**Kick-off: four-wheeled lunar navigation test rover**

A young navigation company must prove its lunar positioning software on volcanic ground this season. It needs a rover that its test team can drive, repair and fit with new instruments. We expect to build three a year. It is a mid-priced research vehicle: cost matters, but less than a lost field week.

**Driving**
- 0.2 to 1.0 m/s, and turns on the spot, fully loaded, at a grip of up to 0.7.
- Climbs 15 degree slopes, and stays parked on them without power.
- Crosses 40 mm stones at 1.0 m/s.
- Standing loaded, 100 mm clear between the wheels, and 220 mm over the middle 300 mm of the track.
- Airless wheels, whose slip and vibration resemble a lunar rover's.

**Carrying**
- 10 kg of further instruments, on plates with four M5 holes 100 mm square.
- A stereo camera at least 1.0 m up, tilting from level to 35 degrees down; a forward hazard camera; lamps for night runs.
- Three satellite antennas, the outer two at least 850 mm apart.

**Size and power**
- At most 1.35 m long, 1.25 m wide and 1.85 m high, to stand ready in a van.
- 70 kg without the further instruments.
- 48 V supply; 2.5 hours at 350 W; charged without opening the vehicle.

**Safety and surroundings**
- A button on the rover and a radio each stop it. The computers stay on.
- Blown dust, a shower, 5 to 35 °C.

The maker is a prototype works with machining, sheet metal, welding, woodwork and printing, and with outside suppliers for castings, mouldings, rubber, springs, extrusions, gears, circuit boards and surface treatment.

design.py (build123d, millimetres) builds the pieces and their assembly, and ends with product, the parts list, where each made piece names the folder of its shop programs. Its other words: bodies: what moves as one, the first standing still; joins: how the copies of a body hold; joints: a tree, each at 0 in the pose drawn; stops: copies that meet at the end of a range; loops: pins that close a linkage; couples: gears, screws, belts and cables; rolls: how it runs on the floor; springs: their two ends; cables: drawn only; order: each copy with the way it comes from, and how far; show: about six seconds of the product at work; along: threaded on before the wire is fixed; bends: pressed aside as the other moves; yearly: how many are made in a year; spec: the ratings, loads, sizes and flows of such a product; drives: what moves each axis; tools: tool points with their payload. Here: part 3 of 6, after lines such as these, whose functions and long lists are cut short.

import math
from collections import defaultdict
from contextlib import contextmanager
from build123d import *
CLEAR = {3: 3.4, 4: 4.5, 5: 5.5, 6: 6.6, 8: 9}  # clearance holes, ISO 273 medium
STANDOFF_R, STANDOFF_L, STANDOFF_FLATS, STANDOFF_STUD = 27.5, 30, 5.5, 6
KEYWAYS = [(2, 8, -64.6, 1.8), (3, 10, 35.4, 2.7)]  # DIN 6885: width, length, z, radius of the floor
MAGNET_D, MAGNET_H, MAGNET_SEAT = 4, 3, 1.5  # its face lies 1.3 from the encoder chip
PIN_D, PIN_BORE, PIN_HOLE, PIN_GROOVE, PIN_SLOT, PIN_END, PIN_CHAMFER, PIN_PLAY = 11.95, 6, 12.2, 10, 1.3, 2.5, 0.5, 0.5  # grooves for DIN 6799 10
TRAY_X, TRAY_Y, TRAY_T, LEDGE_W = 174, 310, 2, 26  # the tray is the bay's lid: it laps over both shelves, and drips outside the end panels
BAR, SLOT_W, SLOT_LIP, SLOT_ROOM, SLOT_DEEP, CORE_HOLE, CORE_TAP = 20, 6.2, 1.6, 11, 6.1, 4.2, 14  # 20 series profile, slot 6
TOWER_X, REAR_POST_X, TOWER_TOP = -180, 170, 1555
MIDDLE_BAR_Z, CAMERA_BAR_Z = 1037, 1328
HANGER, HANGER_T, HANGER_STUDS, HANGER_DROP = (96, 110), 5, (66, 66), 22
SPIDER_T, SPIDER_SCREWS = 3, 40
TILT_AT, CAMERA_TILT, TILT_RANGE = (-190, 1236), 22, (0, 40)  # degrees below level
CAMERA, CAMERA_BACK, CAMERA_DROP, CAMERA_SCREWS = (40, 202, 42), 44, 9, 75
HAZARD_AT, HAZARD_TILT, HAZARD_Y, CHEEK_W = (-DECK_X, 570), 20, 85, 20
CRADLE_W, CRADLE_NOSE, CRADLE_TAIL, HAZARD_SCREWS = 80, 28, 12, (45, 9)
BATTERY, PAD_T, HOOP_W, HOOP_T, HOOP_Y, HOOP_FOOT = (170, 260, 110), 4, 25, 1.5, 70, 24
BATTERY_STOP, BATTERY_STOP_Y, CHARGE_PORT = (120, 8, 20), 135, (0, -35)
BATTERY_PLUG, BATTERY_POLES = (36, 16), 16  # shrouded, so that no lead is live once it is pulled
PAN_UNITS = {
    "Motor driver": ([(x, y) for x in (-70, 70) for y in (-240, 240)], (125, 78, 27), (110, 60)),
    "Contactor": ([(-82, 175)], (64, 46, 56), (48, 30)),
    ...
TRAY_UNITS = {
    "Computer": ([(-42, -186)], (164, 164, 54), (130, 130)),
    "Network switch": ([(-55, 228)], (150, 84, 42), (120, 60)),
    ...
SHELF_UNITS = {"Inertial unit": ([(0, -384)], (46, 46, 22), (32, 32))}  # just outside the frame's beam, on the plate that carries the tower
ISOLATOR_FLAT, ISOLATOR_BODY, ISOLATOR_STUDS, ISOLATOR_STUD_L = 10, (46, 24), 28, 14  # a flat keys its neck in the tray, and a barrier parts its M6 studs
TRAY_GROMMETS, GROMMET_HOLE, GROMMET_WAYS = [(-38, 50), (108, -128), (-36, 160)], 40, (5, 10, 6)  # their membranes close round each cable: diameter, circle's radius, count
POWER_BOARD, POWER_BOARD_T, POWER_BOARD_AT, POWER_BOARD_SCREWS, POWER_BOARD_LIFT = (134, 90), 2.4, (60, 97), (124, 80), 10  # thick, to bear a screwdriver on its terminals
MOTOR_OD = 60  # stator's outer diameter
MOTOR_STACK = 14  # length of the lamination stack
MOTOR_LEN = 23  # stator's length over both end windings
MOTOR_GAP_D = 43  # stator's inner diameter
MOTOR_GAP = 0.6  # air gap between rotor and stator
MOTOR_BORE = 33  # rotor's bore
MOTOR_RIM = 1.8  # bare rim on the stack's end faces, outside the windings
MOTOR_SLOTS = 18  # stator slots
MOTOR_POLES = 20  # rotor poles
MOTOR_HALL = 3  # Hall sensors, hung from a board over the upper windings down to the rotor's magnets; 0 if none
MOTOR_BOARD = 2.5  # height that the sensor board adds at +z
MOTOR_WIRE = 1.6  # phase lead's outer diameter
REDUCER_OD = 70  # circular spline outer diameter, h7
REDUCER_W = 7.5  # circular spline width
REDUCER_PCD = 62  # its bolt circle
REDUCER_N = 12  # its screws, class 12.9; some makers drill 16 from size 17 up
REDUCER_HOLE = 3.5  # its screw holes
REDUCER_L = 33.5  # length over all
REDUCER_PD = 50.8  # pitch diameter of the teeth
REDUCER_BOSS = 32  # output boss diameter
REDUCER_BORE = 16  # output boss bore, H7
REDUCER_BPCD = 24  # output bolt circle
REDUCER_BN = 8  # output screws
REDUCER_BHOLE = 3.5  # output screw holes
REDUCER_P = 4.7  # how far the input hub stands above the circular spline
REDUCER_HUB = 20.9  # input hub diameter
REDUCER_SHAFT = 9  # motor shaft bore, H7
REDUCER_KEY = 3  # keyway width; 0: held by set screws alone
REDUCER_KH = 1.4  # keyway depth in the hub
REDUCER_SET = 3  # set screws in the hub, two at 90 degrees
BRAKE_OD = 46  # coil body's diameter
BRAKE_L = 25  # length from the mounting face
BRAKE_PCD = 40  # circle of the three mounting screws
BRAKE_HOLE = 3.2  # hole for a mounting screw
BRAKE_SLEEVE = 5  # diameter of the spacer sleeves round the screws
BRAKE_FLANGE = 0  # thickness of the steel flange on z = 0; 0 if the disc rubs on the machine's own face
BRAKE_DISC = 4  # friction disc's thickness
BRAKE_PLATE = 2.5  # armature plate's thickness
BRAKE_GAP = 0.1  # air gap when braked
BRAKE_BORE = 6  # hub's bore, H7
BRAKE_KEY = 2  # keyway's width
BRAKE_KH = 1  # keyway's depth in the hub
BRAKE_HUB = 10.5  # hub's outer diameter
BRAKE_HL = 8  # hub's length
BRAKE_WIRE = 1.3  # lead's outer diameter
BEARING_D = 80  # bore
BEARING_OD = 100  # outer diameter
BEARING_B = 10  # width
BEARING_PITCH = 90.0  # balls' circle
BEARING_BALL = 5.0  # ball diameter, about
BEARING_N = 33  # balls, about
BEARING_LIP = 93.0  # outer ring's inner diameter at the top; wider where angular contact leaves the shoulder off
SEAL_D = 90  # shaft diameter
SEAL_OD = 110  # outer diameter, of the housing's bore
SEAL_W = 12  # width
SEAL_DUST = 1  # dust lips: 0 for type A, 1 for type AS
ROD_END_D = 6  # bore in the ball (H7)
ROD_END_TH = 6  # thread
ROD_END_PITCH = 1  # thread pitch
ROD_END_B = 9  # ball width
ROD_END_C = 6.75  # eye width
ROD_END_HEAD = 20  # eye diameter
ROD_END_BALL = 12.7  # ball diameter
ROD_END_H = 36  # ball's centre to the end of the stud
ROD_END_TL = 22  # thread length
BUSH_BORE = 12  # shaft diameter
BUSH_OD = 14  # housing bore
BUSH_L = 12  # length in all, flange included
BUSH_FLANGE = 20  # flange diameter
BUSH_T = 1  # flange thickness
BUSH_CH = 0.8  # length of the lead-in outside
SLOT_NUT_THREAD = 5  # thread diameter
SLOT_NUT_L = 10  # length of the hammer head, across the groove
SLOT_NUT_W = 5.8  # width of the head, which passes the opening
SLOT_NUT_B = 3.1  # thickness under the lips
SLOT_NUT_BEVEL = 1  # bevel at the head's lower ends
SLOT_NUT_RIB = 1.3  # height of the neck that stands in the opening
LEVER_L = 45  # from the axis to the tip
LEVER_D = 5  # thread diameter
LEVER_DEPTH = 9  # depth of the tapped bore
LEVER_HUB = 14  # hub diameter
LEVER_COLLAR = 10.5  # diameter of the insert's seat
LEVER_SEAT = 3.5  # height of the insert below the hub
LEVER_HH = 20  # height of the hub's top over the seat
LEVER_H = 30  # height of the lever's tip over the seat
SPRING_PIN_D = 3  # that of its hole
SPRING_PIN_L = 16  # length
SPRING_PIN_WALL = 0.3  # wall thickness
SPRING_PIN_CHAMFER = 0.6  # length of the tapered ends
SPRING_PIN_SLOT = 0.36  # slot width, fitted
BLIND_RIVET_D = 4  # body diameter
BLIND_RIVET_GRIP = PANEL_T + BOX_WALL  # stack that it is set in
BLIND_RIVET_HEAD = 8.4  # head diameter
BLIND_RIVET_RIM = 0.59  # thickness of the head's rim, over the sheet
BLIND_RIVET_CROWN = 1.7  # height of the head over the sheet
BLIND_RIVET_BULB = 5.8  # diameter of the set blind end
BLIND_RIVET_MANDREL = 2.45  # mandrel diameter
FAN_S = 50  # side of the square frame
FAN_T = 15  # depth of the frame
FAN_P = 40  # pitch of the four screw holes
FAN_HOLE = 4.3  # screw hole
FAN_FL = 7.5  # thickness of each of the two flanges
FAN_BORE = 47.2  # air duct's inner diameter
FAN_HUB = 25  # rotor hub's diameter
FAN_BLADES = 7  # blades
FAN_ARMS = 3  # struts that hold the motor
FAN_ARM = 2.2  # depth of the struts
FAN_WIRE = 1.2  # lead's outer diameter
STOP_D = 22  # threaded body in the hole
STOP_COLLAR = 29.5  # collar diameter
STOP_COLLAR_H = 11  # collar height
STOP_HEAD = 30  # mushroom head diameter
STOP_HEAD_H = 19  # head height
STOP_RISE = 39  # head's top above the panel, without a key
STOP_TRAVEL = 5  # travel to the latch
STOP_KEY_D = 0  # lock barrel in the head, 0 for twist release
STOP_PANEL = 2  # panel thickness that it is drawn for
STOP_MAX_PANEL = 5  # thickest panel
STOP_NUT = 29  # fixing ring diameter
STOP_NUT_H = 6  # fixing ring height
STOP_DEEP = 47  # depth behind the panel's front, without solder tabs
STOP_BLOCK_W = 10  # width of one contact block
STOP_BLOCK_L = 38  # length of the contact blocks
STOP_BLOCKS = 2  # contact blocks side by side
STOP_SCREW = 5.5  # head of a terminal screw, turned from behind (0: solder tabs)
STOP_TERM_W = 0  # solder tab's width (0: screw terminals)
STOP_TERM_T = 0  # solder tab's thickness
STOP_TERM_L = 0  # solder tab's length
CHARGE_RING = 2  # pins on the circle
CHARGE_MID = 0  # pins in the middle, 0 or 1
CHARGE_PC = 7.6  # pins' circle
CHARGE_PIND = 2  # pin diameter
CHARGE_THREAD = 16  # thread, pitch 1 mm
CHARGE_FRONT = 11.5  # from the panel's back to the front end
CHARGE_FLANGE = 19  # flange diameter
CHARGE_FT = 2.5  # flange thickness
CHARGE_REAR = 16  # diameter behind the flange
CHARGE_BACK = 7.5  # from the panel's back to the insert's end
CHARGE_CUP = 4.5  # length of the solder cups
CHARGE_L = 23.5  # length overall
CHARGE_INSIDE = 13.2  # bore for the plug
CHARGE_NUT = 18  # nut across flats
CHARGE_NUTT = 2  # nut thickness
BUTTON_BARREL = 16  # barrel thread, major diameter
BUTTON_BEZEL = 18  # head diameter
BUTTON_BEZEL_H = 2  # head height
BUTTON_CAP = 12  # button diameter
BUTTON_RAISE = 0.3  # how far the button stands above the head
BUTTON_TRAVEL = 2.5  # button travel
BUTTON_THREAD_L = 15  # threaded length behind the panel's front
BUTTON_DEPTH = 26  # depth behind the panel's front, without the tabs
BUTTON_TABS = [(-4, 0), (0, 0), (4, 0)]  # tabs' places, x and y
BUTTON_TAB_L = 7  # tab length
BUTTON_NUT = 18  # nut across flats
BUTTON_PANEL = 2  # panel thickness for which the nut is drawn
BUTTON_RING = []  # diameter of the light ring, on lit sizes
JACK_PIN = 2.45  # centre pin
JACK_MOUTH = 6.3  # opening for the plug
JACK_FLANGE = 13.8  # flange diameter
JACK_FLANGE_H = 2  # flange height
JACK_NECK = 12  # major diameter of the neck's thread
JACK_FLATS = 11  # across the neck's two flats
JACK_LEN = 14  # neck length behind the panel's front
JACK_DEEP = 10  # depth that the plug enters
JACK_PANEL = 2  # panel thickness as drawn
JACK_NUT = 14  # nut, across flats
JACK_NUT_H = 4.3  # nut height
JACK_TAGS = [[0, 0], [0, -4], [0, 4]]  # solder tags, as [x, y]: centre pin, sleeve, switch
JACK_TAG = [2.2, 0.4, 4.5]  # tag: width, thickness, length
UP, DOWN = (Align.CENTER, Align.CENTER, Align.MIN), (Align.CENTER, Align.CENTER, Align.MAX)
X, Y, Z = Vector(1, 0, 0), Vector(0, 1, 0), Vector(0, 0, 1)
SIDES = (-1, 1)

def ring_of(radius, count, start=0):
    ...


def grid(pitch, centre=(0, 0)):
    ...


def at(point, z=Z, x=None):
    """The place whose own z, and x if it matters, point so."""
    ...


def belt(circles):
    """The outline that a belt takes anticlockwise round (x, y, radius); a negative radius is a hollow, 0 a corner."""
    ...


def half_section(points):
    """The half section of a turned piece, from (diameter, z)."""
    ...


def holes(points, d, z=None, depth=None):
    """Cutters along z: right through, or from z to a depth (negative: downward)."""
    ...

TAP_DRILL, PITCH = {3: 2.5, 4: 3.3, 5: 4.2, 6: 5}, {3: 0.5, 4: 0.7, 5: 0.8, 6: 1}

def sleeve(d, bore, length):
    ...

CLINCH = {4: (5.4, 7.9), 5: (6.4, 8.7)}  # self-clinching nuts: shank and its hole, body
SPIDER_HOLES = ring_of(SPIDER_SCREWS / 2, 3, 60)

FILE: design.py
HEAD_TOP = CAMERA_BAR_Z - BAR / 2 - HANGER_T - HANGER_DROP - SPIDER_T - TILT_AT[1]
HEAD_X = TOWER_X - TILT_AT[0]


def make_tilt_head():
    """A geared tripod head hung upside down; the origin is on its tilt axis, y."""
    with BuildPart() as head:
        with Locations((HEAD_X, 0, HEAD_TOP)):
            Cylinder(32, 9, align=DOWN)
            Cylinder(27, HEAD_TOP - 21, align=DOWN)
        with BuildSketch(Plane.XZ):
            add(belt([(0, 0, 16), (HEAD_X + 18, 22, 0), (HEAD_X - 22, 22, 0)]))
        extrude(amount=22, both=True)
        with Locations((0, 0, 19)):
            Box(80, 20.2, 40, align=DOWN, mode=Mode.SUBTRACT)
        with Locations(Location((0, 0, 0), (90, 0, 0))):
            Cylinder(4.03, 44, mode=Mode.SUBTRACT)
        for place in (Location((HEAD_X + 24, 0, 32), (0, 90, 0)), Location((HEAD_X - 8, -22, 28), (90, 0, 0))):  # knobs of the pan and tilt worms
            with Locations(place):
                Cylinder(5, 16, align=UP)
                with Locations((0, 0, 14)):
                    Cylinder(13, 18, align=UP)
                    with PolarLocations(14, 8):
                        Cylinder(2.5, 18, align=UP, mode=Mode.SUBTRACT)
        add(holes([(HEAD_X + x, y) for x, y in SPIDER_HOLES], 4, HEAD_TOP, -9), mode=Mode.SUBTRACT)
    return head.part


def make_tilt_platform():
    """The head's moving part; the camera looks along -x."""
    with BuildPart() as platform:
        with BuildSketch(Plane.XZ):
            add(belt([(0, 0, 13), (8 - CAMERA_BACK, 6, 0), (8 - CAMERA_BACK, -24, 0)]))
        extrude(amount=10, both=True)
        with Locations(Location((0, 0, 0), (90, 0, 0))):
            Cylinder(4, 44)
        with BuildSketch(Plane.YZ.offset(-CAMERA_BACK)), Locations((0, -CAMERA_DROP)):
            RectangleRounded(CAMERA_SCREWS + 15, 34, 5)
            with GridLocations(CAMERA_SCREWS, 0, 2, 1):
                Circle(CLEAR[4] / 2, mode=Mode.SUBTRACT)
        extrude(amount=8)
        with Locations((-18, 0, -12)):  # the clamp's handle
            Cylinder(4, 36, align=DOWN)
            with Locations((0, 0, -36)):
                Cylinder(10, 20, align=DOWN)
        fillet(platform.edges().group_by(Axis.Z)[0], 4)
    return platform.part


LENS_Y = (75, 25, -75)


def make_stereo_camera():
    """Its back is on x = 0."""
    with BuildPart() as camera:
        Box(*CAMERA, align=(Align.MAX, Align.CENTER, Align.CENTER))
        fillet(camera.edges().filter_by(Axis.X), 4)
        with BuildSketch(Plane.YZ.offset(-CAMERA[0])):
            RectangleRounded(CAMERA[1] - 6, CAMERA[2] - 8, 2)
        extrude(amount=2, mode=Mode.SUBTRACT)
        with BuildSketch(Plane.YZ), GridLocations(CAMERA_SCREWS, 0, 2, 1):
            Circle(2)
        extrude(amount=-8, mode=Mode.SUBTRACT)
        with Locations((-CAMERA[0] / 2, 0, -CAMERA[2] / 2)):
            Box(12, 16, 16, align=DOWN)  # network plug
    return camera.part


def make_stereo_window():
    with BuildPart() as window:
        with BuildSketch(Plane.YZ):
            RectangleRounded(CAMERA[1] - 6.2, CAMERA[2] - 8.2, 2)
        extrude(amount=-2)
        with BuildSketch(Plane.YZ.offset(-2)), Locations(*[(y, 0) for y in LENS_Y]):
            Circle(11)
            Circle(6, mode=Mode.SUBTRACT)
        extrude(amount=1.2, mode=Mode.SUBTRACT)
    return window.part


HAZARD_CAMERA = (28, 112, 30)


def make_hazard_camera():
    """A depth camera in a rubber bumper; its back is on x = 0."""
    with BuildPart() as camera:
        with BuildSketch(Plane.YZ):
            RectangleRounded(*HAZARD_CAMERA[1:], 9)
        extrude(amount=-HAZARD_CAMERA[0])
        chamfer(camera.edges().group_by(Axis.X)[0], 3)
        with BuildSketch(Plane.YZ.offset(-HAZARD_CAMERA[0])):
            Rectangle(34, 20)
            with GridLocations(74, 0, 2, 1):
                RectangleRounded(18, 12, 3)
        extrude(amount=3, mode=Mode.SUBTRACT)
        with BuildSketch(Plane.YZ), Locations((0, HAZARD_SCREWS[1])), GridLocations(HAZARD_SCREWS[0], 0, 2, 1):
            Circle(1.5)
        extrude(amount=-6, mode=Mode.SUBTRACT)
    return camera.part


def make_hazard_window():
    with BuildPart() as window:
        with BuildSketch(Plane.YZ):
            Rectangle(33.8, 19.8)
        extrude(amount=-2)
    return window.part


UNITS = {**PAN_UNITS, **TRAY_UNITS, **SHELF_UNITS}
UNIT_TAP, SOCKET, BUS_PITCH, COMPUTER_PLUG_Z = 8, 10, 7, 30


def boxed_unit(name, sockets, ribs=0):
    """A cased unit on four M4 holes; sockets are (x, y, length, width) on its top, and cooling grooves run between them."""
    _, (length, width, height), pitch = UNITS[name]
    with BuildPart() as unit:
        with BuildSketch():
            RectangleRounded(length, width, 3)
        extrude(amount=height)
        chamfer(unit.edges().group_by(Axis.Z)[-1], 1.5)
        if ribs:
            with Locations((0, 0, height)), GridLocations(0, 6, 1, ribs):
                Box(length * 0.6, 3, 8, mode=Mode.SUBTRACT)
        for x, y, a, b in sockets:
            with Locations((x, y, height - 2)):
                Box(a, b, SOCKET + 2, align=UP)
        add(holes(grid(pitch), 4, 0, UNIT_TAP), mode=Mode.SUBTRACT)
    return unit.part


def make_motor_driver():
    return boxed_unit("Motor driver", [(side * 52, 0, 12, 60) for side in SIDES], 9)


def make_contactor():
    return boxed_unit("Contactor", [(-18, 0, 12, 12), (18, 0, 12, 12), (0, 15, 20, 8)])


def make_bus_bar():
    return boxed_unit("Bus bar", [(0, side * 10, 8 * BUS_PITCH, 10) for side in SIDES])


def make_brake_chopper():
    return boxed_unit("Brake chopper", [(-75, 0, 12, 20)], 4)


def make_safety_relay():
    return boxed_unit("Safety relay", [(0, side * 10, 80, 8) for side in SIDES])


def make_precharge_unit():
    return boxed_unit("Precharge unit", [(side * 34, 0, 10, 26) for side in SIDES], 4)


def make_drive_controller():
    return boxed_unit("Drive controller", [(side * 42, 0, 14, 30) for side in SIDES])


def make_converter_24_v():
    return boxed_unit("Converter 24 V", [(side * 45, 0, 12, 30) for side in SIDES], 6)


def make_converter_12_v():
    return boxed_unit("Converter 12 V", [(side * 45, 0, 12, 30) for side in SIDES], 6)


def make_computer():
    _, (length, width, height), _ = UNITS["Computer"]
    with BuildPart() as computer:
        add(boxed_unit("Computer", []))
        with Locations((0, 0, height)):
            Box(length - 56, width - 44, 1.2, mode=Mode.SUBTRACT)  # sunk lid
        with Locations((0, -width / 2, height / 2)), GridLocations(8, 0, 17, 1):
            Box(3, 6, height - 20, mode=Mode.SUBTRACT)  # cooling grooves
        with Locations((-length / 2, 0, COMPUTER_PLUG_Z)), GridLocations(0, 24, 1, 6):
            Box(16, 15, 12)  # plugs
    return computer.part


def make_inertial_unit():
    return boxed_unit("Inertial unit", [(0, -12, 14, 10)])


def make_network_switch():
    return boxed_unit("Network switch", [(x, -26, 14, 14) for x in range(-50, 51, 20)])


def make_satellite_receiver():
    return boxed_unit("Satellite receiver", [(x, 34, 8, 8) for x in (-24, 0, 24)] + [(x, -34, 14, 12) for x in (-20, 20)])


def make_stop_radio():
    return boxed_unit("Stop radio", [(30, 0, 12, 30), (-30, 12, 8, 8), (-30, -12, 8, 8)])


def make_fuse_block():
    return boxed_unit("Fuse block", [(x, 20, 10, 10) for x in (-18, 0, 18)] + [(x, -14, 6, 20) for x in (-10, 10)])


def make_battery():
    with BuildPart() as pack:
        Box(*BATTERY, align=UP)
        fillet(pack.edges(), 5)
        with Locations((0, 0, BATTERY[2])):
            Box(*BATTERY_PLUG, SOCKET, align=UP)
        with Locations((*CHARGE_PORT, BATTERY[2])):
            Box(16, 9, SOCKET, align=UP)
    return pack.part


ISOLATOR_NECK, ISOLATOR_SPINDLE = 8, (10, 18)


def make_isolator():
    """The panel's face is on z = 0; M22 neck up through it, body and studs below."""
    d, height = ISOLATOR_BODY
    with BuildPart() as switch:
        with BuildSketch(Plane.XY.offset(-TRAY_T)):
            Circle(11)
            with Locations((ISOLATOR_FLAT, 0)):
                Rectangle(2, 22, align=(Align.MIN, Align.CENTER), mode=Mode.SUBTRACT)
        extrude(amount=TRAY_T + ISOLATOR_NECK)
        Cylinder(ISOLATOR_SPINDLE[0] / 2, ISOLATOR_SPINDLE[1], align=UP)
        with Locations((0, 0, -TRAY_T)):
            Cylinder(d / 2, height, align=DOWN)
        with Locations((0, 0, -TRAY_T - height)):
            Box(2, d - 10, ISOLATOR_STUD_L + 4, align=DOWN)  # barrier
            with GridLocations(ISOLATOR_STUDS, 0, 2, 1):
                Cylinder(3, ISOLATOR_STUD_L, align=DOWN)
    return switch.part


def make_isolator_handle():
    with BuildPart() as handle:
        with BuildSketch(Plane.XY.offset(ISOLATOR_NECK + 1)):
            SlotOverall(44, 12)
            Circle(10)
        extrude(amount=15)
        Cylinder(ISOLATOR_SPINDLE[0] / 2, ISOLATOR_SPINDLE[1], align=UP, mode=Mode.SUBTRACT)
    return handle.part


def make_pilot_lamp():
    with BuildPart() as lamp:
        Cylinder(14.5, 42, align=UP)
        fillet(lamp.edges().group_by(Axis.Z)[-1], 10)
        Cylinder(11, 26, align=DOWN)
    return lamp.part


def make_panel_nut():
    return hexagon_nut(27, 22, 5)


def make_tray_grommet():
    hole, lip, (d, radius, count) = GROMMET_HOLE, GROMMET_HOLE + 6, GROMMET_WAYS
    with BuildPart() as membrane:
        revolve(half_section([(0, 2), (lip, 2), (lip, 0), (hole, 0), (hole, -TRAY_T), (lip, -TRAY_T), (lip, -TRAY_T - 2), (hole - 8, -TRAY_T - 2), (hole - 8, 0), (0, 0)]), Axis.Z)
        add(holes(ring_of(radius, count), d), mode=Mode.SUBTRACT)
    return membrane.part


# Standard parts

SOCKET_HEAD = {3: (5.5, 3, 2.5), 4: (7, 4, 3), 5: (8.5, 5, 4), 6: (10, 6, 5), 8: (13, 8, 6)}  # ISO 4762: head, height, key
BUTTON_HEAD = {3: (5.7, 1.65, 2), 4: (7.6, 2.2, 2.5), 5: (9.5, 2.75, 3), 8: (14, 4.4, 5)}  # ISO 7380
NUT_SIZE = {"ISO4032 M4": (7, 3.2), "ISO10511 M4": (7, 5), "ISO10511 M5": (8, 6.2), "ISO4035 M6": (10, 3), "ISO10511 M6": (10, 7), "ISO10511 M8": (13, 9.2)}


def make_screw(standard, m, length):
    if standard == "ISO4762":
        d, top, key = SOCKET_HEAD[m]
        head = [(m, 0), (d, 0), (d, 0.9 * top), (0.9 * d, top)]
    elif standard == "ISO7380":
        d, top, key = BUTTON_HEAD[m]
        head = [(m, 0), (d, 0), (d, 0.15 * top), (0.8 * d, 0.6 * top), (0.45 * d, top)]
    elif standard == "ISO10642":
        top, key, head = 0, 0.6 * m, [(m, -0.62 * m), (2.24 * m, 0)]
    else:
        top, key, head = 0.7 * m, 0.6 * m, [(m, 0), (1.9 * m, 0), (1.9 * m, 0.4 * m), (1.3 * m, 0.7 * m)]
    with BuildPart() as screw:
        revolve(half_section([(0, -length), (0.78 * m, -length), (m, 0.12 * m - length), *head, (0, top)]), Axis.Z)
        with BuildSketch(Plane.XY.offset(top)):
            RegularPolygon(key / 2, 6, major_radius=False)
        extrude(amount=-0.35 * m, mode=Mode.SUBTRACT)
    return screw.part


def hexagon_nut(flats, bore, height):
    with BuildPart() as nut:
        with BuildSketch():
            RegularPolygon(flats / 2, 6, major_radius=False)
            Circle(bore / 2, mode=Mode.SUBTRACT)
        extrude(amount=height)
    return nut.part


def make_nut(size):
    return hexagon_nut(NUT_SIZE[size][0], int(size[-1]), NUT_SIZE[size][1])


def turned_part(points):
    with BuildPart() as part:
        revolve(half_section(points), Axis.Z)
    return part.part


def make_knurled_nut():
    return turned_part([(4, 0), (8, 0), (8, 5.2), (16, 5.2), (16, 9.2), (4, 9.2)])


def make_clinch_nut(m):
    shank, body = CLINCH[m]
    return turned_part([(m, -0.9), (shank, -0.9), (shank, 0), (body, 0), (body, 2), (m, 2)])


def make_clinch_standoff():
    return sleeve(4.2, 3, POWER_BOARD_LIFT + TRAY_T)


def make_gland():
    with BuildPart() as gland:
        add(turned_part([(10, -8), (16, -8), (16, 0), (15.2, 0), (15.2, 5.5), (21.2, 5.5), (21.2, 19), (15.2, 25), (10, 25)]))
        add(hexagon_nut(19, 10, 3.5))
    return gland.part


def make_gland_nut():
    return hexagon_nut(24, 16, 8)


HAZARD_ROD_L = 2 * (HAZARD_Y + CHEEK_W)


def make_hazard_rod():
    return turned_part([(0, 0), (5, 0), (5, -HAZARD_ROD_L), (0, -HAZARD_ROD_L)])


def e_clip(groove_d, outside, t):
    with BuildPart() as clip:
        with BuildSketch():
            Circle(outside / 2)
            Circle(groove_d / 2, mode=Mode.SUBTRACT)
            Rectangle(outside, 0.85 * groove_d, align=(Align.MIN, Align.CENTER), mode=Mode.SUBTRACT)
        extrude(amount=t)
    return clip.part


def make_pin_clip():
    return e_clip(PIN_GROOVE, 20, 1.2)


def make_rotor_bearing_inner():
    return sleeve(15.8, 12, 6)


def make_rotor_bearing_outer():
    return sleeve(24, 16.2, 6)


def o_ring(bore):
    with BuildPart() as ring:
        Torus(bore / 2 + 1, 1)
    return ring.part


def make_hub_seal():
    return o_ring(96)


def make_cover_seal():
    return o_ring(94)


def make_encoder_magnet():
    return turned_part([(0, 0), (MAGNET_D, 0), (MAGNET_D, MAGNET_H), (0, MAGNET_H)])


def parallel_key(width, length):
    with BuildPart() as key:
        with BuildSketch():
            SlotOverall(length, width)
        extrude(amount=width)
    return key.part


def make_brake_key():
    return parallel_key(*KEYWAYS[0][:2])


def make_reducer_key():
    return parallel_key(*KEYWAYS[1][:2])


# Catalogue units


def make_motor_stack():
    with BuildPart() as stack:
        with Locations((0, 0, MOTOR_STACK / 2)):
            Cylinder(MOTOR_OD / 2, MOTOR_STACK)
            Cylinder(MOTOR_GAP_D / 2, MOTOR_STACK, mode=Mode.SUBTRACT)
        with Locations((0, 0, MOTOR_STACK / 2)):
            with PolarLocations(MOTOR_GAP_D / 2, MOTOR_SLOTS):
                Box(2.4, 1.2, MOTOR_STACK, mode=Mode.SUBTRACT)  # slot mouths between the teeth
    return stack.part


def make_motor_windings():
    tall = (MOTOR_LEN - MOTOR_STACK) / 2
    outer, inner = MOTOR_OD / 2 - MOTOR_RIM, MOTOR_GAP_D / 2 + 1.3
    with BuildPart() as windings:
        for z in (-tall / 2, MOTOR_STACK + tall / 2):
            with Locations((0, 0, z)):
                Cylinder(outer, tall)
                Cylinder(inner, tall, mode=Mode.SUBTRACT)
        ends = windings.edges().filter_by(GeomType.CIRCLE).group_by(Axis.Z)
        chamfer(ends[0] + ends[-1], tall * 0.3)
        for z in (-tall, MOTOR_STACK + tall):
            with Locations((0, 0, z)):
                with PolarLocations((outer + inner) / 2, MOTOR_SLOTS):
                    Box(outer - inner + 2, 0.5 + MOTOR_OD / 150, tall * 1.5, mode=Mode.SUBTRACT)  # between the coils
    return windings.part


def make_motor_rotor():
    outer = MOTOR_GAP_D / 2 - MOTOR_GAP
    with BuildPart() as rotor:
        with Locations((0, 0, MOTOR_STACK / 2)):
            Cylinder(outer, MOTOR_STACK + 4)  # the magnets stand 2 mm out at each end
            Cylinder(MOTOR_BORE / 2, MOTOR_STACK + 4, mode=Mode.SUBTRACT)
            with PolarLocations(outer, MOTOR_POLES):
                Box((outer - MOTOR_BORE / 2) * 1.1, 0.5, MOTOR_STACK + 4, mode=Mode.SUBTRACT)  # between the magnets
    return rotor.part


def make_motor_leads():
    top = (MOTOR_LEN + MOTOR_STACK) / 2
    mid = (MOTOR_OD / 2 - MOTOR_RIM + MOTOR_GAP_D / 2 + 1.3) / 2
    with BuildPart() as leads:
        for k in (-1, 0, 1):  # three phases; the first 15 mm of about 300
            with Locations(Location((0, 0, 0), (0, 0, 180 + (k + 0.5) * 360 / MOTOR_SLOTS)) * Location((mid, 0, top + 7.5))):
                Cylinder(MOTOR_WIRE / 2, 15)
        if MOTOR_HALL:
            with BuildPart(mode=Mode.ADD):
                with Locations((0, 0, top + 0.6)):
                    Cylinder(mid + 2, 1.2)
                    Cylinder(MOTOR_GAP_D / 2 + 0.4, 1.2, mode=Mode.SUBTRACT)
                    Box(MOTOR_OD, MOTOR_OD, 9, align=(Align.MAX, Align.CENTER, Align.CENTER), mode=Mode.SUBTRACT)
                for k in (-1, 0, 1):  # the sensors reach down beside the magnets' ends, 120 electrical degrees apart
                    with Locations(Location((0, 0, 0), (0, 0, k * 240 / MOTOR_POLES)) * Location((MOTOR_GAP_D / 2 + 0.65, 0, MOTOR_STACK + 0.2))):
                        Box(1, 2.8, top + 0.8 - MOTOR_STACK, align=(Align.CENTER, Align.CENTER, Align.MIN))
                for k in (-2, -1, 0, 1, 2):
                    with Locations((mid, k * 1.4, top + MOTOR_BOARD / 2)):
                        Box(1.2, 1.2, MOTOR_BOARD)  # pads of the five thin sensor leads
    return leads.part


def make_reducer_circular_spline():
    with BuildPart() as ring:
        Cylinder(REDUCER_OD / 2, REDUCER_W, align=(Align.CENTER, Align.CENTER, Align.MIN))
        chamfer(ring.edges().filter_by(GeomType.CIRCLE), 0.01 * REDUCER_OD)
        Hole(0.501 * REDUCER_PD)  # the fine teeth (0.2 to 1 mm high) are drawn as smooth faces
        with PolarLocations(REDUCER_PCD / 2, REDUCER_N):
            Hole(REDUCER_HOLE / 2)
    return ring.part


def make_reducer_flexspline():
    r, t = 0.4965 * REDUCER_PD, 0.012 * REDUCER_PD  # outside radius and wall of the cup
    low, b = REDUCER_P + REDUCER_W - REDUCER_L, REDUCER_BOSS / 2
    with BuildPart() as cup:
        with BuildSketch(Plane.XZ):
            with BuildLine():
                Polyline((0, low), (b, low), (b, low + t / 2), (r - 4 * t, low + t / 2), (r - t / 2, low + 4 * t), (r - t / 2, -t), (r, 0), (r, REDUCER_W),
                         (r - 1.5 * t, REDUCER_W), (r - 1.5 * t, -t), (r - 1.5 * t, low + 4.5 * t), (r - 4.5 * t, low + 1.5 * t), (b, low + 1.5 * t), (b, low + 7 * t), (0, low + 7 * t), close=True)
            make_face()
        revolve(axis=Axis.Z)
        Hole(REDUCER_BORE / 2)
        with PolarLocations(REDUCER_BPCD / 2, REDUCER_BN):
            Hole(REDUCER_BHOLE / 2)
    return cup.part


def make_reducer_wave_generator():
    ball, mid = 0.07 * REDUCER_PD, 0.41 * REDUCER_PD  # balls of the thin bearing and their circle; its ellipse (a few tenths) isn't drawn
    up = (Align.CENTER, Align.CENTER, Align.MAX)
    with BuildPart() as plug:
        with Locations((0, 0, REDUCER_W - 0.3)):
            Cylinder(0.475 * REDUCER_PD, REDUCER_W - 0.3, align=up)
        with BuildSketch(Plane.XY.offset(REDUCER_W)):  # gap between the races, where the balls show
            Circle(mid + 0.4 * ball)
            Circle(mid - 0.4 * ball, mode=Mode.SUBTRACT)
        extrude(amount=-REDUCER_W / 2, mode=Mode.SUBTRACT)
        with Locations((0, 0, REDUCER_W / 2)):
            with PolarLocations(mid, 23):
                Sphere(ball / 2)
        with Locations((0, 0, REDUCER_W + REDUCER_P)):
            Cylinder(REDUCER_HUB / 2, REDUCER_W + REDUCER_P, align=up)
            Hole(REDUCER_SHAFT / 2)
            if REDUCER_KEY:
                with Locations((0, REDUCER_SHAFT / 4 + REDUCER_KH / 2, 0)):
                    Box(REDUCER_KEY, REDUCER_SHAFT / 2 + REDUCER_KH, 3 * (REDUCER_W + REDUCER_P), mode=Mode.SUBTRACT)
        with Locations(Location((0, -REDUCER_HUB / 4, REDUCER_W + REDUCER_P / 2), (90, 0, 0)), Location((REDUCER_HUB / 4, 0, REDUCER_W + REDUCER_P / 2), (0, 90, 0))):
            Cylinder(REDUCER_SET / 2, REDUCER_HUB / 2, mode=Mode.SUBTRACT)
    return plug.part


def brake_helper(d, low, high):
    """Upright round bars where the three screws pass."""
    with BuildPart() as bars:
        with Locations(*[(BRAKE_PCD / 2 * math.cos(math.radians(a)), BRAKE_PCD / 2 * math.sin(math.radians(a)), (low + high) / 2) for a in (90, 210, 330)]):
            Cylinder(d / 2, high - low)
    return bars.part


def make_brake_body():
    low = BRAKE_FLANGE + BRAKE_DISC + BRAKE_PLATE + BRAKE_GAP
    with BuildPart() as body:
        with Locations((0, 0, (low + BRAKE_L) / 2)):
            Cylinder(BRAKE_OD / 2, BRAKE_L - low)
        chamfer(body.edges().group_by(Axis.Z)[-1], 0.01 * BRAKE_OD)
        with Locations((0, 0, BRAKE_L)):
            Cylinder(BRAKE_PCD * 0.36, 1.6, mode=Mode.SUBTRACT)  # shallow recess on the back
        add(brake_helper(BRAKE_SLEEVE, 0, low + 1))
        if BRAKE_FLANGE:
            with Locations((0, 0, BRAKE_FLANGE / 2)):
                Cylinder(BRAKE_OD / 2, BRAKE_FLANGE)
        with Locations((0, 0, BRAKE_L / 2)):
            Cylinder(BRAKE_HUB / 2 + 0.5, BRAKE_L, mode=Mode.SUBTRACT)
        add(brake_helper(BRAKE_HOLE, 0, BRAKE_L), mode=Mode.SUBTRACT)
        with Locations((0, -BRAKE_OD / 2, low + 0.3 * (BRAKE_L - low))):
            Box(2 * BRAKE_WIRE + 1, 6, BRAKE_WIRE + 1, mode=Mode.SUBTRACT)  # where the leads come out
    return body.part


def make_brake_plate():
    low = BRAKE_FLANGE + BRAKE_DISC
    with BuildPart() as plate:
        with Locations((0, 0, low + BRAKE_PLATE / 2)):
            Cylinder(BRAKE_OD / 2 - 0.5, BRAKE_PLATE)
            Cylinder(BRAKE_HUB / 2 + 0.5, BRAKE_PLATE, mode=Mode.SUBTRACT)
        add(brake_helper(BRAKE_SLEEVE + 0.4, low, low + BRAKE_PLATE), mode=Mode.SUBTRACT)  # it slides on the sleeves
    return plate.part


def make_brake_rotor():
    with BuildPart() as rotor:
        with Locations((0, 0, BRAKE_FLANGE + BRAKE_DISC / 2)):
            Cylinder((BRAKE_PCD - BRAKE_SLEEVE) / 2 - 1, BRAKE_DISC)
        with Locations((0, 0, BRAKE_FLANGE + BRAKE_HL / 2)):
            Cylinder(BRAKE_HUB / 2, BRAKE_HL)
            Cylinder(BRAKE_BORE / 2, BRAKE_HL, mode=Mode.SUBTRACT)
            Box(BRAKE_KEY, BRAKE_BORE / 2 + BRAKE_KH, BRAKE_HL, align=(Align.CENTER, Align.MIN, Align.CENTER), mode=Mode.SUBTRACT)
    return rotor.part


def make_brake_leads():
    low = BRAKE_FLANGE + BRAKE_DISC + BRAKE_PLATE + BRAKE_GAP
    with BuildPart() as leads:  # the first 15 mm of about 300
        with Locations(*[Location((x, -BRAKE_OD / 2 - 6, low + 0.3 * (BRAKE_L - low)), (90, 0, 0)) for x in (-0.55 * BRAKE_WIRE, 0.55 * BRAKE_WIRE)]):
            Cylinder(BRAKE_WIRE / 2, 17.5)
    return leads.part


def bearing_helper(bore, outer, lip):  # a ring with the balls' groove; lip is the diameter next to the balls at the top
    with BuildPart() as ring:
        with BuildSketch(Plane.XZ):
            with Locations(((bore + outer) / 4, BEARING_B / 2)):
                Rectangle((outer - bore) / 2, BEARING_B)
            chamfer(vertices(), BEARING_B * 0.04)
            with Locations((BEARING_PITCH / 2, BEARING_B / 2)):
                Circle(BEARING_BALL * 0.52, mode=Mode.SUBTRACT)
                Rectangle(lip - BEARING_PITCH, BEARING_B / 2, align=(Align.CENTER, Align.MIN), mode=Mode.SUBTRACT)
        revolve(axis=Axis.Z)
    return ring.part


def make_bearing_outer_ring():
    return bearing_helper(BEARING_PITCH + BEARING_BALL * 0.6, BEARING_OD, BEARING_LIP)


def make_bearing_inner_ring():
    return bearing_helper(BEARING_D, BEARING_PITCH - BEARING_BALL * 0.6, BEARING_PITCH + BEARING_BALL * 0.6)


def make_bearing_balls():
    with BuildPart() as balls:
        with BuildSketch(Plane.XZ):  # the cage, open towards the bottom
            with Locations((BEARING_PITCH / 2, BEARING_B / 2 + BEARING_BALL * 0.2)):
                Rectangle(BEARING_BALL * 0.35, BEARING_BALL * 0.8)
        revolve(axis=Axis.Z)
        with Locations((0, 0, BEARING_B / 2)):
            with PolarLocations(BEARING_PITCH / 2, BEARING_N):
                Sphere(BEARING_BALL / 2)
    return balls.part


def make_lip_seal():
    r, h, w = SEAL_D / 2, (SEAL_OD - SEAL_D) / 2, SEAL_W  # h is the room between shaft and housing
    ring = [(0.93, 0), (1, 0.1), (1, 0.9), (0.93, 1), (0.76, 1), (0.72, 0.95), (0.72, 0.28)]
    # the lip touches the shaft at 0.72 of the width: steep (45 deg) on the oil side, shallow (25 deg) on the air side
    lip = [(0.3, 0.28), (0.25, 0.42), (0.3, 0.56), (0.3, 0.76), (0.36, 0.8), (0.36, 0.88), (0.3, 0.95), (0.23, 0.95), (0, 0.72), (0.205, 0.28), (0.22, 0)]
    with BuildPart() as seal:
        with BuildSketch(Plane.XZ):
            with BuildLine():
                Polyline(*[(r + a * h, b * w) for a, b in ring], *[(r + a * w, b * w) for a, b in lip], close=True)
            make_face()
            with Locations((r + 0.34 * w, 0.66 * w)):
                Circle(0.07 * w)  # the garter spring, in its groove, a little to the air side of the edge
            if SEAL_DUST:
                with BuildLine():
                    Polyline(*[(r + a * w, b * w) for a, b in [(0.25, 0.02), (0.25, 0.2), (0, 0.1), (0, 0.04)]], close=True)
                make_face()
        revolve(axis=Axis.Z)
    return seal.part


def make_rod_end_body():
    with BuildPart() as body:
        with Locations(Location((0, 0, 0), (90, 0, 0))):
            Cylinder(ROD_END_HEAD / 2, ROD_END_C)
        fillet(body.edges().filter_by(GeomType.CIRCLE), ROD_END_C * 0.15)
        with BuildSketch(Plane.XZ):  # half of the neck and stud, turned about z
            with BuildLine():
                Polyline((0, -ROD_END_BALL / 4 - ROD_END_HEAD / 4), (ROD_END_TH * 0.58, -ROD_END_BALL / 4 - ROD_END_HEAD / 4), (ROD_END_TH * 0.56, -ROD_END_HEAD / 2 - ROD_END_PITCH), (ROD_END_TH / 2, ROD_END_TL - ROD_END_H), (ROD_END_TH / 2, ROD_END_PITCH - ROD_END_H), (ROD_END_TH / 2 - ROD_END_PITCH * 0.7, -ROD_END_H), (0, -ROD_END_H), close=True)
            make_face()
        revolve(axis=Axis.Z)
        with Locations(Location((0, ROD_END_C / 2, 0), (90, 0, 0)), Location((0, -ROD_END_C / 2, 0), (90, 0, 0))):
            Cylinder(ROD_END_BALL * 0.35 + ROD_END_HEAD * 0.15, ROD_END_C * 0.1, mode=Mode.SUBTRACT)  # the race lies a little below the eye's faces
        Sphere(ROD_END_BALL / 2 + 0.03, mode=Mode.SUBTRACT)
    return body.part


def make_rod_end_ball():
    with BuildPart() as ball:
        Sphere(ROD_END_BALL / 2)
        Box(ROD_END_BALL, ROD_END_B, ROD_END_BALL, mode=Mode.INTERSECT)
        with Locations(Location((0, 0, 0), (90, 0, 0))):
            Cylinder(ROD_END_D / 2, ROD_END_B, mode=Mode.SUBTRACT)
    return ball.part


def make_crank_bush():
    with BuildPart() as bush:
        with Locations((0, 0, BUSH_T - BUSH_L)):
            Cylinder(BUSH_OD / 2, BUSH_L, align=(Align.CENTER, Align.CENTER, Align.MIN))
        chamfer(bush.edges().filter_by(GeomType.CIRCLE).sort_by(Axis.Z)[0], BUSH_CH, BUSH_CH * math.tan(math.radians(30)), reference=bush.faces().filter_by(GeomType.CYLINDER)[0])
        Cylinder(BUSH_FLANGE / 2, BUSH_T, align=(Align.CENTER, Align.CENTER, Align.MIN))
        Cylinder(BUSH_BORE / 2, 3 * BUSH_L, mode=Mode.SUBTRACT)
        rims = bush.edges().filter_by(GeomType.CIRCLE)
        chamfer(rims.group_by(Axis.Z)[-1].sort_by(SortBy.RADIUS)[0], 0.3 * BUSH_T)
        fillet(rims.group_by(Axis.Z)[-1].sort_by(SortBy.RADIUS)[-1], 0.2 * BUSH_T)
    return bush.part


def make_slot_nut():
    with BuildPart() as nut:
        with BuildSketch(Plane.YZ):
            with BuildLine():
                Polyline((-SLOT_NUT_L / 2, 0), (-SLOT_NUT_L / 2, SLOT_NUT_BEVEL - SLOT_NUT_B), (SLOT_NUT_BEVEL - SLOT_NUT_L / 2, -SLOT_NUT_B), (SLOT_NUT_L / 2 - SLOT_NUT_BEVEL, -SLOT_NUT_B), (SLOT_NUT_L / 2, SLOT_NUT_BEVEL - SLOT_NUT_B), (SLOT_NUT_L / 2, 0), close=True)
            make_face()
        extrude(amount=SLOT_NUT_W / 2, both=True)
        with BuildSketch() as plan:
            Rectangle(SLOT_NUT_W, SLOT_NUT_L)
            fillet([v for v in plan.vertices() if v.X * v.Y > 0], SLOT_NUT_W * 0.45)  # two corners are round, so that it can turn one way
        extrude(amount=-SLOT_NUT_B, mode=Mode.INTERSECT)
        with BuildSketch() as neck:
            Rectangle(SLOT_NUT_W, SLOT_NUT_W)
            fillet([v for v in neck.vertices() if v.X * v.Y > 0], SLOT_NUT_W * 0.45)  # the neck's other corners stop it at a quarter turn
        extrude(amount=SLOT_NUT_RIB)
        Cylinder(SLOT_NUT_THREAD / 2, 4 * SLOT_NUT_B, mode=Mode.SUBTRACT)
    return nut.part


def make_lever_insert():
    with BuildPart() as insert:
        Cylinder(LEVER_COLLAR / 2, LEVER_SEAT, align=UP)
        chamfer(insert.edges().group_by(Axis.Z)[0], 0.5)
        Cylinder(0.31 * LEVER_HUB, LEVER_SEAT + 0.4 * LEVER_HH, align=UP)  # toothed part, inside the hub
        Cylinder(LEVER_D / 2, LEVER_DEPTH, align=UP, mode=Mode.SUBTRACT)
        chamfer(insert.edges().filter_by(GeomType.CIRCLE).group_by(Axis.Z)[0].sort_by(SortBy.RADIUS)[0], 0.4)
        with Locations((0, 0, LEVER_SEAT + 0.4 * LEVER_HH)):
            Cylinder(0.12 * LEVER_HUB, 0.55 * LEVER_HH - LEVER_SEAT, align=UP)  # screw that holds the lever
        with Locations((0, 0, 0.8 * LEVER_HH)):
            Cylinder(0.23 * LEVER_HUB, 0.15 * LEVER_HH, align=UP)
        with Locations((0, 0, 0.95 * LEVER_HH)):
            Box(0.5 * LEVER_HUB, 0.07 * LEVER_HUB, 0.12 * LEVER_HH, mode=Mode.SUBTRACT)  # screwdriver slot
    return insert.part


def make_clamping_lever():
    ovals = [(0, 0.7 * LEVER_HH, 0.62, 0.5), (0.3 * LEVER_L, 0.86 * LEVER_HH, 0.54, 0.42), (0.65 * LEVER_L, LEVER_H - 0.42 * LEVER_HUB, 0.64, 0.44), (LEVER_L, LEVER_H - 0.2 * LEVER_HUB, 0.68, 0.4)]
    with BuildPart() as lever:
        for x, z, w, h in ovals:  # the arm, from the hub up to the tip
            with BuildSketch(Plane((x, 0, z), x_dir=Y, z_dir=X)):
                Ellipse(w * LEVER_HUB / 2, h * LEVER_HUB / 2)
        loft()
        fillet(lever.edges().group_by(Axis.X)[-1], 0.1 * LEVER_HUB)
        with Locations((0, 0, LEVER_SEAT)):
            Cone(LEVER_HUB / 2, 0.44 * LEVER_HUB, LEVER_HH - LEVER_SEAT, align=UP)
        fillet(lever.edges().filter_by(GeomType.CIRCLE).group_by(Axis.Z)[-1], 0.08 * LEVER_HUB)
        with Locations((0, 0, LEVER_SEAT)):
            Cylinder(0.31 * LEVER_HUB + 0.1, 0.4 * LEVER_HH + 0.5, align=UP, mode=Mode.SUBTRACT)
        Cylinder(0.12 * LEVER_HUB + 0.1, LEVER_HH, align=UP, mode=Mode.SUBTRACT)
        with Locations((0, 0, 0.62 * LEVER_HH)):
            Cylinder(0.23 * LEVER_HUB + 0.15, LEVER_HH, align=UP, mode=Mode.SUBTRACT)  # the spring's room and the screw's head
    return lever.part

def make_hazard_pin():
    with BuildPart() as pin:
        Cylinder(SPRING_PIN_D / 2, SPRING_PIN_L)
        chamfer(pin.edges().filter_by(GeomType.CIRCLE), SPRING_PIN_CHAMFER, SPRING_PIN_WALL / 2)
        Hole(SPRING_PIN_D / 2 - SPRING_PIN_WALL)
        with Locations((SPRING_PIN_D / 2, 0)):
            Box(SPRING_PIN_D, SPRING_PIN_SLOT, SPRING_PIN_L, mode=Mode.SUBTRACT)
    return pin.part


def make_fan_frame():
    with BuildPart() as frame:
        with BuildSketch(Plane.XY, Plane.XY.offset(FAN_T - FAN_FL)):
            RectangleRounded(FAN_S, FAN_S, (FAN_S - FAN_P) * 0.42)
        extrude(amount=FAN_FL)
        with Locations((0, 0, FAN_T / 2)):
            Cylinder(FAN_S / 2 - 0.2, FAN_T)
            Cylinder(FAN_BORE / 2, FAN_T, mode=Mode.SUBTRACT)
        with Locations((0, 0, FAN_ARM / 2)):
            Cylinder(FAN_HUB / 2, FAN_ARM)  # motor's base, with the circuit board inside
        reach = (FAN_BORE + 1 - FAN_HUB) / 2 + 1
        for k in range(FAN_ARMS):
            with Locations(Location((0, 0, 0), (0, 0, 360 / FAN_ARMS * k - 90)) * Location((FAN_HUB / 2 - 1 + reach / 2, 0, FAN_ARM / 2))):
                Box(reach, 2 * FAN_WIRE + 1.4, FAN_ARM)
        with Locations(*[(x, y, FAN_T / 2) for x in (-FAN_P / 2, FAN_P / 2) for y in (-FAN_P / 2, FAN_P / 2)]):
            Cylinder(FAN_HOLE / 2, FAN_T, mode=Mode.SUBTRACT)
        with Locations((0, -FAN_HUB / 2 + 1 - FAN_S / 2, FAN_WIRE / 2)):
            Box(2 * FAN_WIRE + 0.1, FAN_S, FAN_WIRE + 0.1, mode=Mode.SUBTRACT)  # the leads' channel, out through the flange
    return frame.part


def make_fan_rotor():
    low, high = FAN_ARM + 0.4, FAN_T - 0.5
    tall, tip = high - low - 0.8, FAN_BORE / 2 - 0.012 * FAN_S - 0.1
    with BuildPart() as blade:
        for r, lean in ((FAN_HUB / 2 - 0.6, 48), (tip + 2, 28)):
            c, s = math.cos(math.radians(lean)), math.sin(math.radians(lean))
            half = tall / s / 2 * 0.94
            with BuildSketch(Plane((r, 0, (low + high) / 2), (0, c, s), (1, 0, 0))):
                with BuildLine():
                    ThreePointArc((-half, 0), (0, half * 0.14 + 0.5 + FAN_S / 150), (half, 0))
                    ThreePointArc((half, 0), (0, half * 0.14), (-half, 0))
                make_face()
        loft()
        with Locations((0, 0, (low + high) / 2)):
            Cylinder(tip, high - low, mode=Mode.INTERSECT)
    with BuildPart() as rotor:
        with Locations((0, 0, (low + high) / 2)):
            Cylinder(FAN_HUB / 2, high - low)
        fillet(rotor.edges().group_by(Axis.Z)[-1], FAN_HUB * 0.04)
        for k in range(FAN_BLADES):
            add(blade.part.rotate(Axis.Z, 360 / FAN_BLADES * k))
    return rotor.part


def make_stop_body():
    with BuildPart() as body:
        Cylinder(STOP_COLLAR / 2, STOP_COLLAR_H, align=(Align.CENTER, Align.CENTER, Align.MIN))
        fillet(body.edges().group_by(Axis.Z)[-1], 1.2)
        Cylinder(STOP_D / 2, STOP_MAX_PANEL + STOP_NUT_H + 2, rotation=(180, 0, 0), align=(Align.CENTER, Align.CENTER, Align.MIN))
        with Locations((0, 0, STOP_COLLAR_H)):
            Cylinder(0.41 * STOP_D + 0.15, 2 * STOP_TRAVEL + 2, mode=Mode.SUBTRACT)  # the head's stem slides here
    return body.part


def make_stop_head():
    with BuildPart() as head:
        with Locations((0, 0, STOP_RISE - STOP_HEAD_H / 2)):
            Cylinder(STOP_HEAD / 2, STOP_HEAD_H)
        fillet(head.edges().group_by(Axis.Z)[-1], 0.5 * STOP_HEAD_H)
        fillet(head.edges().group_by(Axis.Z)[0], 1.5)
        with Locations((0, 0, STOP_COLLAR_H - 0.8)):
            Cylinder(0.41 * STOP_D, STOP_RISE - STOP_COLLAR_H - 2, align=(Align.CENTER, Align.CENTER, Align.MIN))
        if STOP_KEY_D:
            with Locations((0, 0, STOP_RISE - 1)):
                Cylinder(STOP_KEY_D / 2, 5, align=(Align.CENTER, Align.CENTER, Align.MIN))
            with Locations((0, 0, STOP_RISE + 4)):
                Box(2, 0.55 * STOP_KEY_D, 6, mode=Mode.SUBTRACT)  # keyway
        else:
            with BuildSketch(Plane.XY.offset(STOP_RISE)):  # arrows that show the way to turn
                for a in (0, 120, 240):
                    SlotArc(CenterArc((0, 0), 0.19 * STOP_HEAD, a, 60), 0.035 * STOP_HEAD)
                    with Locations(Location((0.19 * STOP_HEAD * math.cos(math.radians(a)), 0.19 * STOP_HEAD * math.sin(math.radians(a)), 0), (0, 0, a + 30))):
                        RegularPolygon(0.07 * STOP_HEAD, 3)
            extrude(amount=-0.7, mode=Mode.SUBTRACT)
    return head.part


def make_stop_nut():
    with BuildPart() as nut:
        with Locations((0, 0, -STOP_PANEL - STOP_NUT_H / 2)):
            Cylinder(STOP_NUT / 2, STOP_NUT_H)
            with PolarLocations(STOP_NUT / 2, 12):
                Cylinder(0.05 * STOP_NUT, STOP_NUT_H, mode=Mode.SUBTRACT)
            Cylinder(STOP_D / 2, STOP_NUT_H, mode=Mode.SUBTRACT)
    return nut.part


def make_stop_contacts():
    top = -STOP_MAX_PANEL - STOP_NUT_H - 2
    with BuildPart() as contacts:
        with Locations((0, 0, top - 3)):
            Box(STOP_COLLAR, STOP_COLLAR, 6)  # coupling on the body's end
        fillet(contacts.edges().filter_by(Axis.Z), 2)
        with Locations((0, 0, (top - 6 - STOP_DEEP) / 2)):
            with GridLocations(STOP_BLOCK_W, 0, STOP_BLOCKS, 1):
                Box(STOP_BLOCK_W - 0.3, STOP_BLOCK_L, STOP_DEEP + top - 6)
        if STOP_SCREW:
            with GridLocations(STOP_BLOCK_W, STOP_BLOCK_L, STOP_BLOCKS, 2):
                with Locations((0, 0, 8 - STOP_DEEP)):
                    Box(4.5, 12, 4.5, mode=Mode.SUBTRACT)  # the wire goes in at the block's end
            with GridLocations(STOP_BLOCK_W, STOP_BLOCK_L - 10, STOP_BLOCKS, 2):
                with Locations((0, 0, -STOP_DEEP)):
                    Cylinder(STOP_SCREW / 2 + 0.5, 6, mode=Mode.SUBTRACT)
                with Locations((0, 0, 2.2 - STOP_DEEP)):
                    Cylinder(STOP_SCREW / 2, 2.4)  # terminal screw, sunk
                with Locations((0, 0, 1 - STOP_DEEP)):
                    Box(STOP_SCREW, 1, 1.6, mode=Mode.SUBTRACT)
        else:
            with Locations((0, 0, -STOP_DEEP - STOP_TERM_L / 2)):
                with GridLocations(STOP_BLOCK_W, STOP_BLOCK_L - 1.6 * STOP_TERM_W, STOP_BLOCKS, 2):
                    Box(STOP_TERM_W, STOP_TERM_T, STOP_TERM_L)
    return contacts.part


def make_encoder_standoff():
    with BuildPart() as standoff:
        Cylinder(0.59 * STANDOFF_FLATS, STANDOFF_L, align=UP)
        chamfer(standoff.edges().filter_by(GeomType.CIRCLE), 0.08 * STANDOFF_FLATS)
        with BuildSketch():
            RegularPolygon(STANDOFF_FLATS / 2, 6, major_radius=False, rotation=30)
        extrude(amount=STANDOFF_L, mode=Mode.INTERSECT)
        add(holes([(0, 0)], 3, STANDOFF_L, -STANDOFF_STUD), mode=Mode.SUBTRACT)
        Cylinder(1.5 - 0.65 * PITCH[3], 1.5 * PITCH[3], align=DOWN)  # undercut
        with Locations((0, 0, -1.5 * PITCH[3])):
            Cylinder(1.5, STANDOFF_STUD - 1.5 * PITCH[3], align=DOWN)
        chamfer(standoff.edges().group_by(Axis.Z)[0], 0.6 * PITCH[3])
    return standoff.part


def make_panel_rivet():
    bore, back, d = BLIND_RIVET_MANDREL / 2, -BLIND_RIVET_GRIP, BLIND_RIVET_D
    with BuildPart() as body:
        with BuildSketch(Plane.XZ):
            with BuildLine():
                Polyline((BLIND_RIVET_HEAD / 2, BLIND_RIVET_RIM), (BLIND_RIVET_HEAD / 2, 0), (d / 2, 0), (d / 2, back))
                Spline((d / 2, back), (BLIND_RIVET_BULB / 2, back - 0.4 * d), (0.54 * d, back - d), tangents=((1, 0), (-0.2, -1)))  # swollen by the mandrel
                Polyline((0.54 * d, back - d), (bore, back - d), (bore, BLIND_RIVET_CROWN))
                ThreePointArc((bore, BLIND_RIVET_CROWN), (0.32 * BLIND_RIVET_HEAD, BLIND_RIVET_RIM + 0.72 * (BLIND_RIVET_CROWN - BLIND_RIVET_RIM)), (BLIND_RIVET_HEAD / 2, BLIND_RIVET_RIM))
            make_face()
        revolve(axis=Axis.Z)
    return body.part


def make_rivet_mandrel():
    top, tail = 0.3 * BLIND_RIVET_CROWN, -BLIND_RIVET_GRIP - BLIND_RIVET_D
    with BuildPart() as mandrel:
        with Locations((0, 0, (top + tail) / 2)):
            Cylinder(BLIND_RIVET_MANDREL / 2, top - tail)  # broken off inside the head
        with Locations((0, 0, tail - 0.2 * BLIND_RIVET_D)):
            Cylinder(0.46 * BLIND_RIVET_D, 0.4 * BLIND_RIVET_D)
        fillet(mandrel.edges().group_by(Axis.Z)[0], 0.25 * BLIND_RIVET_D)
    return mandrel.part


def make_charge_shell():
    with BuildPart() as shell:
        with BuildSketch(Plane.XY.offset(-CHARGE_BACK)):
            Circle(CHARGE_REAR / 2)
        extrude(amount=CHARGE_BACK)
        with BuildSketch(Plane.XY.offset(-CHARGE_FT)):
            Circle(CHARGE_FLANGE / 2)
        extrude(amount=CHARGE_FT)
        with BuildSketch():
            Circle(CHARGE_THREAD / 2)
        extrude(amount=CHARGE_FRONT)
        chamfer(shell.faces().sort_by(Axis.Z)[-1].edges(), 0.4)
        Cylinder(CHARGE_INSIDE / 2, 3 * CHARGE_L, mode=Mode.SUBTRACT)
        with Locations((0, CHARGE_INSIDE / 2, 0)):  # the slot for the plug's key
            Box(2.2, 1.2, CHARGE_FRONT + 1, align=(Align.CENTER, Align.CENTER, Align.MIN), mode=Mode.SUBTRACT)
    return shell.part


def make_charge_insert():
    with BuildPart() as insert:
        with Locations((0, 0, -CHARGE_BACK)):
            Cylinder(CHARGE_INSIDE / 2 - 0.03, CHARGE_BACK + 1, align=(Align.CENTER, Align.CENTER, Align.MIN))
        with PolarLocations(CHARGE_PC / 2, CHARGE_RING, start_angle=90 + 180 / CHARGE_RING):
            Cylinder(CHARGE_PIND / 2 + 0.03, 3 * CHARGE_L, mode=Mode.SUBTRACT)
        if CHARGE_MID:
            Cylinder(CHARGE_PIND / 2 + 0.03, 3 * CHARGE_L, mode=Mode.SUBTRACT)
    return insert.part


def make_charge_pins():
    with BuildPart() as pins:
        with BuildSketch(Plane.XY.offset(-CHARGE_BACK - CHARGE_CUP)) as ends:
            with PolarLocations(CHARGE_PC / 2, CHARGE_RING, start_angle=90 + 180 / CHARGE_RING):
                Circle(CHARGE_PIND / 2)
            if CHARGE_MID:
                Circle(CHARGE_PIND / 2)
        extrude(amount=CHARGE_L - 2)
        chamfer(pins.faces().group_by(Axis.Z)[-1].edges(), 0.2 * CHARGE_PIND)
        with BuildSketch(Plane.XY.offset(-CHARGE_BACK - CHARGE_CUP)):  # hollow ends for the solder
            with PolarLocations(CHARGE_PC / 2, CHARGE_RING, start_angle=90 + 180 / CHARGE_RING):
                Circle(0.32 * CHARGE_PIND)
            if CHARGE_MID:
                Circle(0.32 * CHARGE_PIND)
        extrude(amount=CHARGE_CUP - 0.5, mode=Mode.SUBTRACT)
    return pins.part


def make_charge_nut():
    with BuildPart() as nut:
        with BuildSketch(Plane.XY.offset(2)):
            RegularPolygon(CHARGE_NUT / 2, 6, major_radius=False)
            Circle(CHARGE_THREAD / 2 + 0.04, mode=Mode.SUBTRACT)
        extrude(amount=CHARGE_NUTT)
    return nut.part


def make_button_body():
    with BuildPart() as body:
        with Locations((0, 0, BUTTON_BEZEL_H / 2)):
            Cylinder(BUTTON_BEZEL / 2, BUTTON_BEZEL_H)
        chamfer(body.edges().sort_by(Axis.Z)[-1], 0.8)
        with Locations((0, 0, -BUTTON_THREAD_L / 2)):
            Cylinder(BUTTON_BARREL / 2, BUTTON_THREAD_L)
        with Locations((0, 0, -BUTTON_DEPTH / 2)):
            Cylinder(BUTTON_BARREL / 2 - 1, BUTTON_DEPTH)  # plastic switch block
        with Locations(*[(x, y, -BUTTON_DEPTH - BUTTON_TAB_L / 2) for x, y in BUTTON_TABS]):
            Box(0.5, 2.2 if BUTTON_BARREL < 14 else 2.8, BUTTON_TAB_L)
        with Locations(*[Location((x, y, -BUTTON_DEPTH - BUTTON_TAB_L + 2), (0, 90, 0)) for x, y in BUTTON_TABS]):
            Cylinder(0.6, 1, mode=Mode.SUBTRACT)
        for ring in BUTTON_RING:  # light ring round the button
            with Locations((0, 0, BUTTON_BEZEL_H)):
                Cylinder(ring / 2, 0.5, mode=Mode.SUBTRACT)
        with Locations((0, 0, BUTTON_BEZEL_H - 2.6 - BUTTON_TRAVEL)):
            Cylinder(BUTTON_CAP / 2 + 0.1, 9, align=(Align.CENTER, Align.CENTER, Align.MIN), mode=Mode.SUBTRACT)
    return body.part


def make_button_cap():
    with BuildPart() as button:
        with Locations((0, 0, BUTTON_BEZEL_H - 2.5)):
            Cylinder(BUTTON_CAP / 2, 2.5 + BUTTON_RAISE, align=(Align.CENTER, Align.CENTER, Align.MIN))
        fillet(button.edges().sort_by(Axis.Z)[-1], 0.25)
    return button.part


def make_button_nut():
    with BuildPart() as nut:
        with BuildSketch(Plane.XY.offset(-BUTTON_PANEL)):
            RegularPolygon(BUTTON_NUT / 2, 6, major_radius=False)
            Circle(BUTTON_BARREL / 2 + 0.04, mode=Mode.SUBTRACT)
        extrude(amount=-3)
    return nut.part


def make_jack_body():
    with BuildPart() as body:
        Cylinder(JACK_NECK / 2, JACK_LEN, align=(Align.CENTER, Align.CENTER, Align.MAX))
        Box(JACK_NECK, JACK_FLATS, 2 * JACK_LEN, mode=Mode.INTERSECT)  # two flats keep it from turning
        Cylinder(JACK_FLANGE / 2, JACK_FLANGE_H, align=(Align.CENTER, Align.CENTER, Align.MIN))
        chamfer(body.edges().group_by(Axis.Z)[-1], 0.5)
        with Locations((0, 0, JACK_FLANGE_H)):
            Cylinder(JACK_MOUTH / 2, JACK_DEEP, align=(Align.CENTER, Align.CENTER, Align.MAX), mode=Mode.SUBTRACT)
    return body.part


def make_jack_contacts():
    wide, thick, long = JACK_TAG
    with BuildPart() as metal:
        with Locations((0, 0, JACK_FLANGE_H - JACK_DEEP)):
            Cylinder(JACK_PIN / 2, JACK_DEEP - 1, align=(Align.CENTER, Align.CENTER, Align.MIN))
        fillet(metal.edges().group_by(Axis.Z)[-1], 0.3 * JACK_PIN)
        for x, y in JACK_TAGS:
            with Locations((x, y, -JACK_LEN - long / 2)):
                Box(wide, thick, long)
            with Locations(Location((x, y, -JACK_LEN - 0.65 * long), (90, 0, 0))):
                Cylinder(0.28 * wide, 2, mode=Mode.SUBTRACT)  # wire eye
    return metal.part


def make_jack_nut():
    with BuildPart() as nut:
        with BuildSketch(Plane.XY.offset(-JACK_PANEL)):
            RegularPolygon(JACK_NUT / 2, 6, major_radius=False, rotation=30)
            Circle(JACK_NECK / 2 + 0.02, mode=Mode.SUBTRACT)
        extrude(amount=-JACK_NUT_H)
    return nut.part


# Where every copy stands, what moves with what, and the order of assembly

PLACES, BODIES, FASTENERS = defaultdict(list), defaultdict(list, chassis=[]), {}
JOINS, JOINTS, LOOPS, STOPS, COUPLES, SPRINGS, BENDS, DRIVES, ROLLING, ORDER = [], [], [], [], [], [], [], [], [], []
OPEN_GROUPS = [ORDER]
ENDS, FLANKS = {-1: "front", 1: "rear"}, {-1: "left", 1: "right"}
FLIP = Rot(180, 0, 0)
FASTENER_NAMES = {"ISO4762": "Cap screw", "ISO7380": "Button screw", "ISO10642": "Countersunk screw", "TAPPING": "Tapping screw", "ISO4032": "Nut", "ISO4035": "Jam nut", "ISO10511": "Lock nut"}


def xyz(point):
    return [round(value, 3) for value in Vector(point)]


def point_in(place, *point):
    return (place * Pos(*point)).position


def axis_of(place, way=Z):
    return point_in(place, way) - place.position


def flat_at(origin, x, y, toward, t):
    """The place of a flat piece whose thickness goes from origin along toward, turned over if need be."""
    return at(origin if x.cross(y).dot(toward) > 0 else origin + toward * t, x.cross(y), x)


def lay(piece, places, body="chassis"):
    names = []
    for place in [places] if isinstance(places, Location) else places:
        PLACES[piece].append(place)
        names.append(f"{piece}-{len(PLACES[piece])}")
    BODIES[body] += names
    return names


def step(names, way, travel, **words):
    OPEN_GROUPS[-1].append({"put": names, "from": xyz(way), "travel": travel, **words})
    return names


def put(piece, places, way, travel, body="chassis"):
    return step(lay(piece, places, body), way, travel)


def put_unit(place, way, travel, parts):
    """The pieces of one bought unit, each on its body."""
    return step([name for piece, body in parts.items() for name in lay(piece, place, body)], way, travel)


def join(how, names, *others):
    JOINS.extend([name, other, how] for name in names for group in others for other in group)
    return names


@contextmanager
def aside(name, way, travel):
    """What is put within is built on the bench, and then comes in as one."""
    steps = []
    OPEN_GROUPS[-1].append({"group": name, "steps": steps})
    OPEN_GROUPS.append(steps)
    yield
    OPEN_GROUPS.pop()
    step(["@" + name], way, travel)


def fastener(standard, size):
    name = f"{FASTENER_NAMES[standard]} {size}"
    FASTENERS[name] = f"{standard} {size}"
    return name
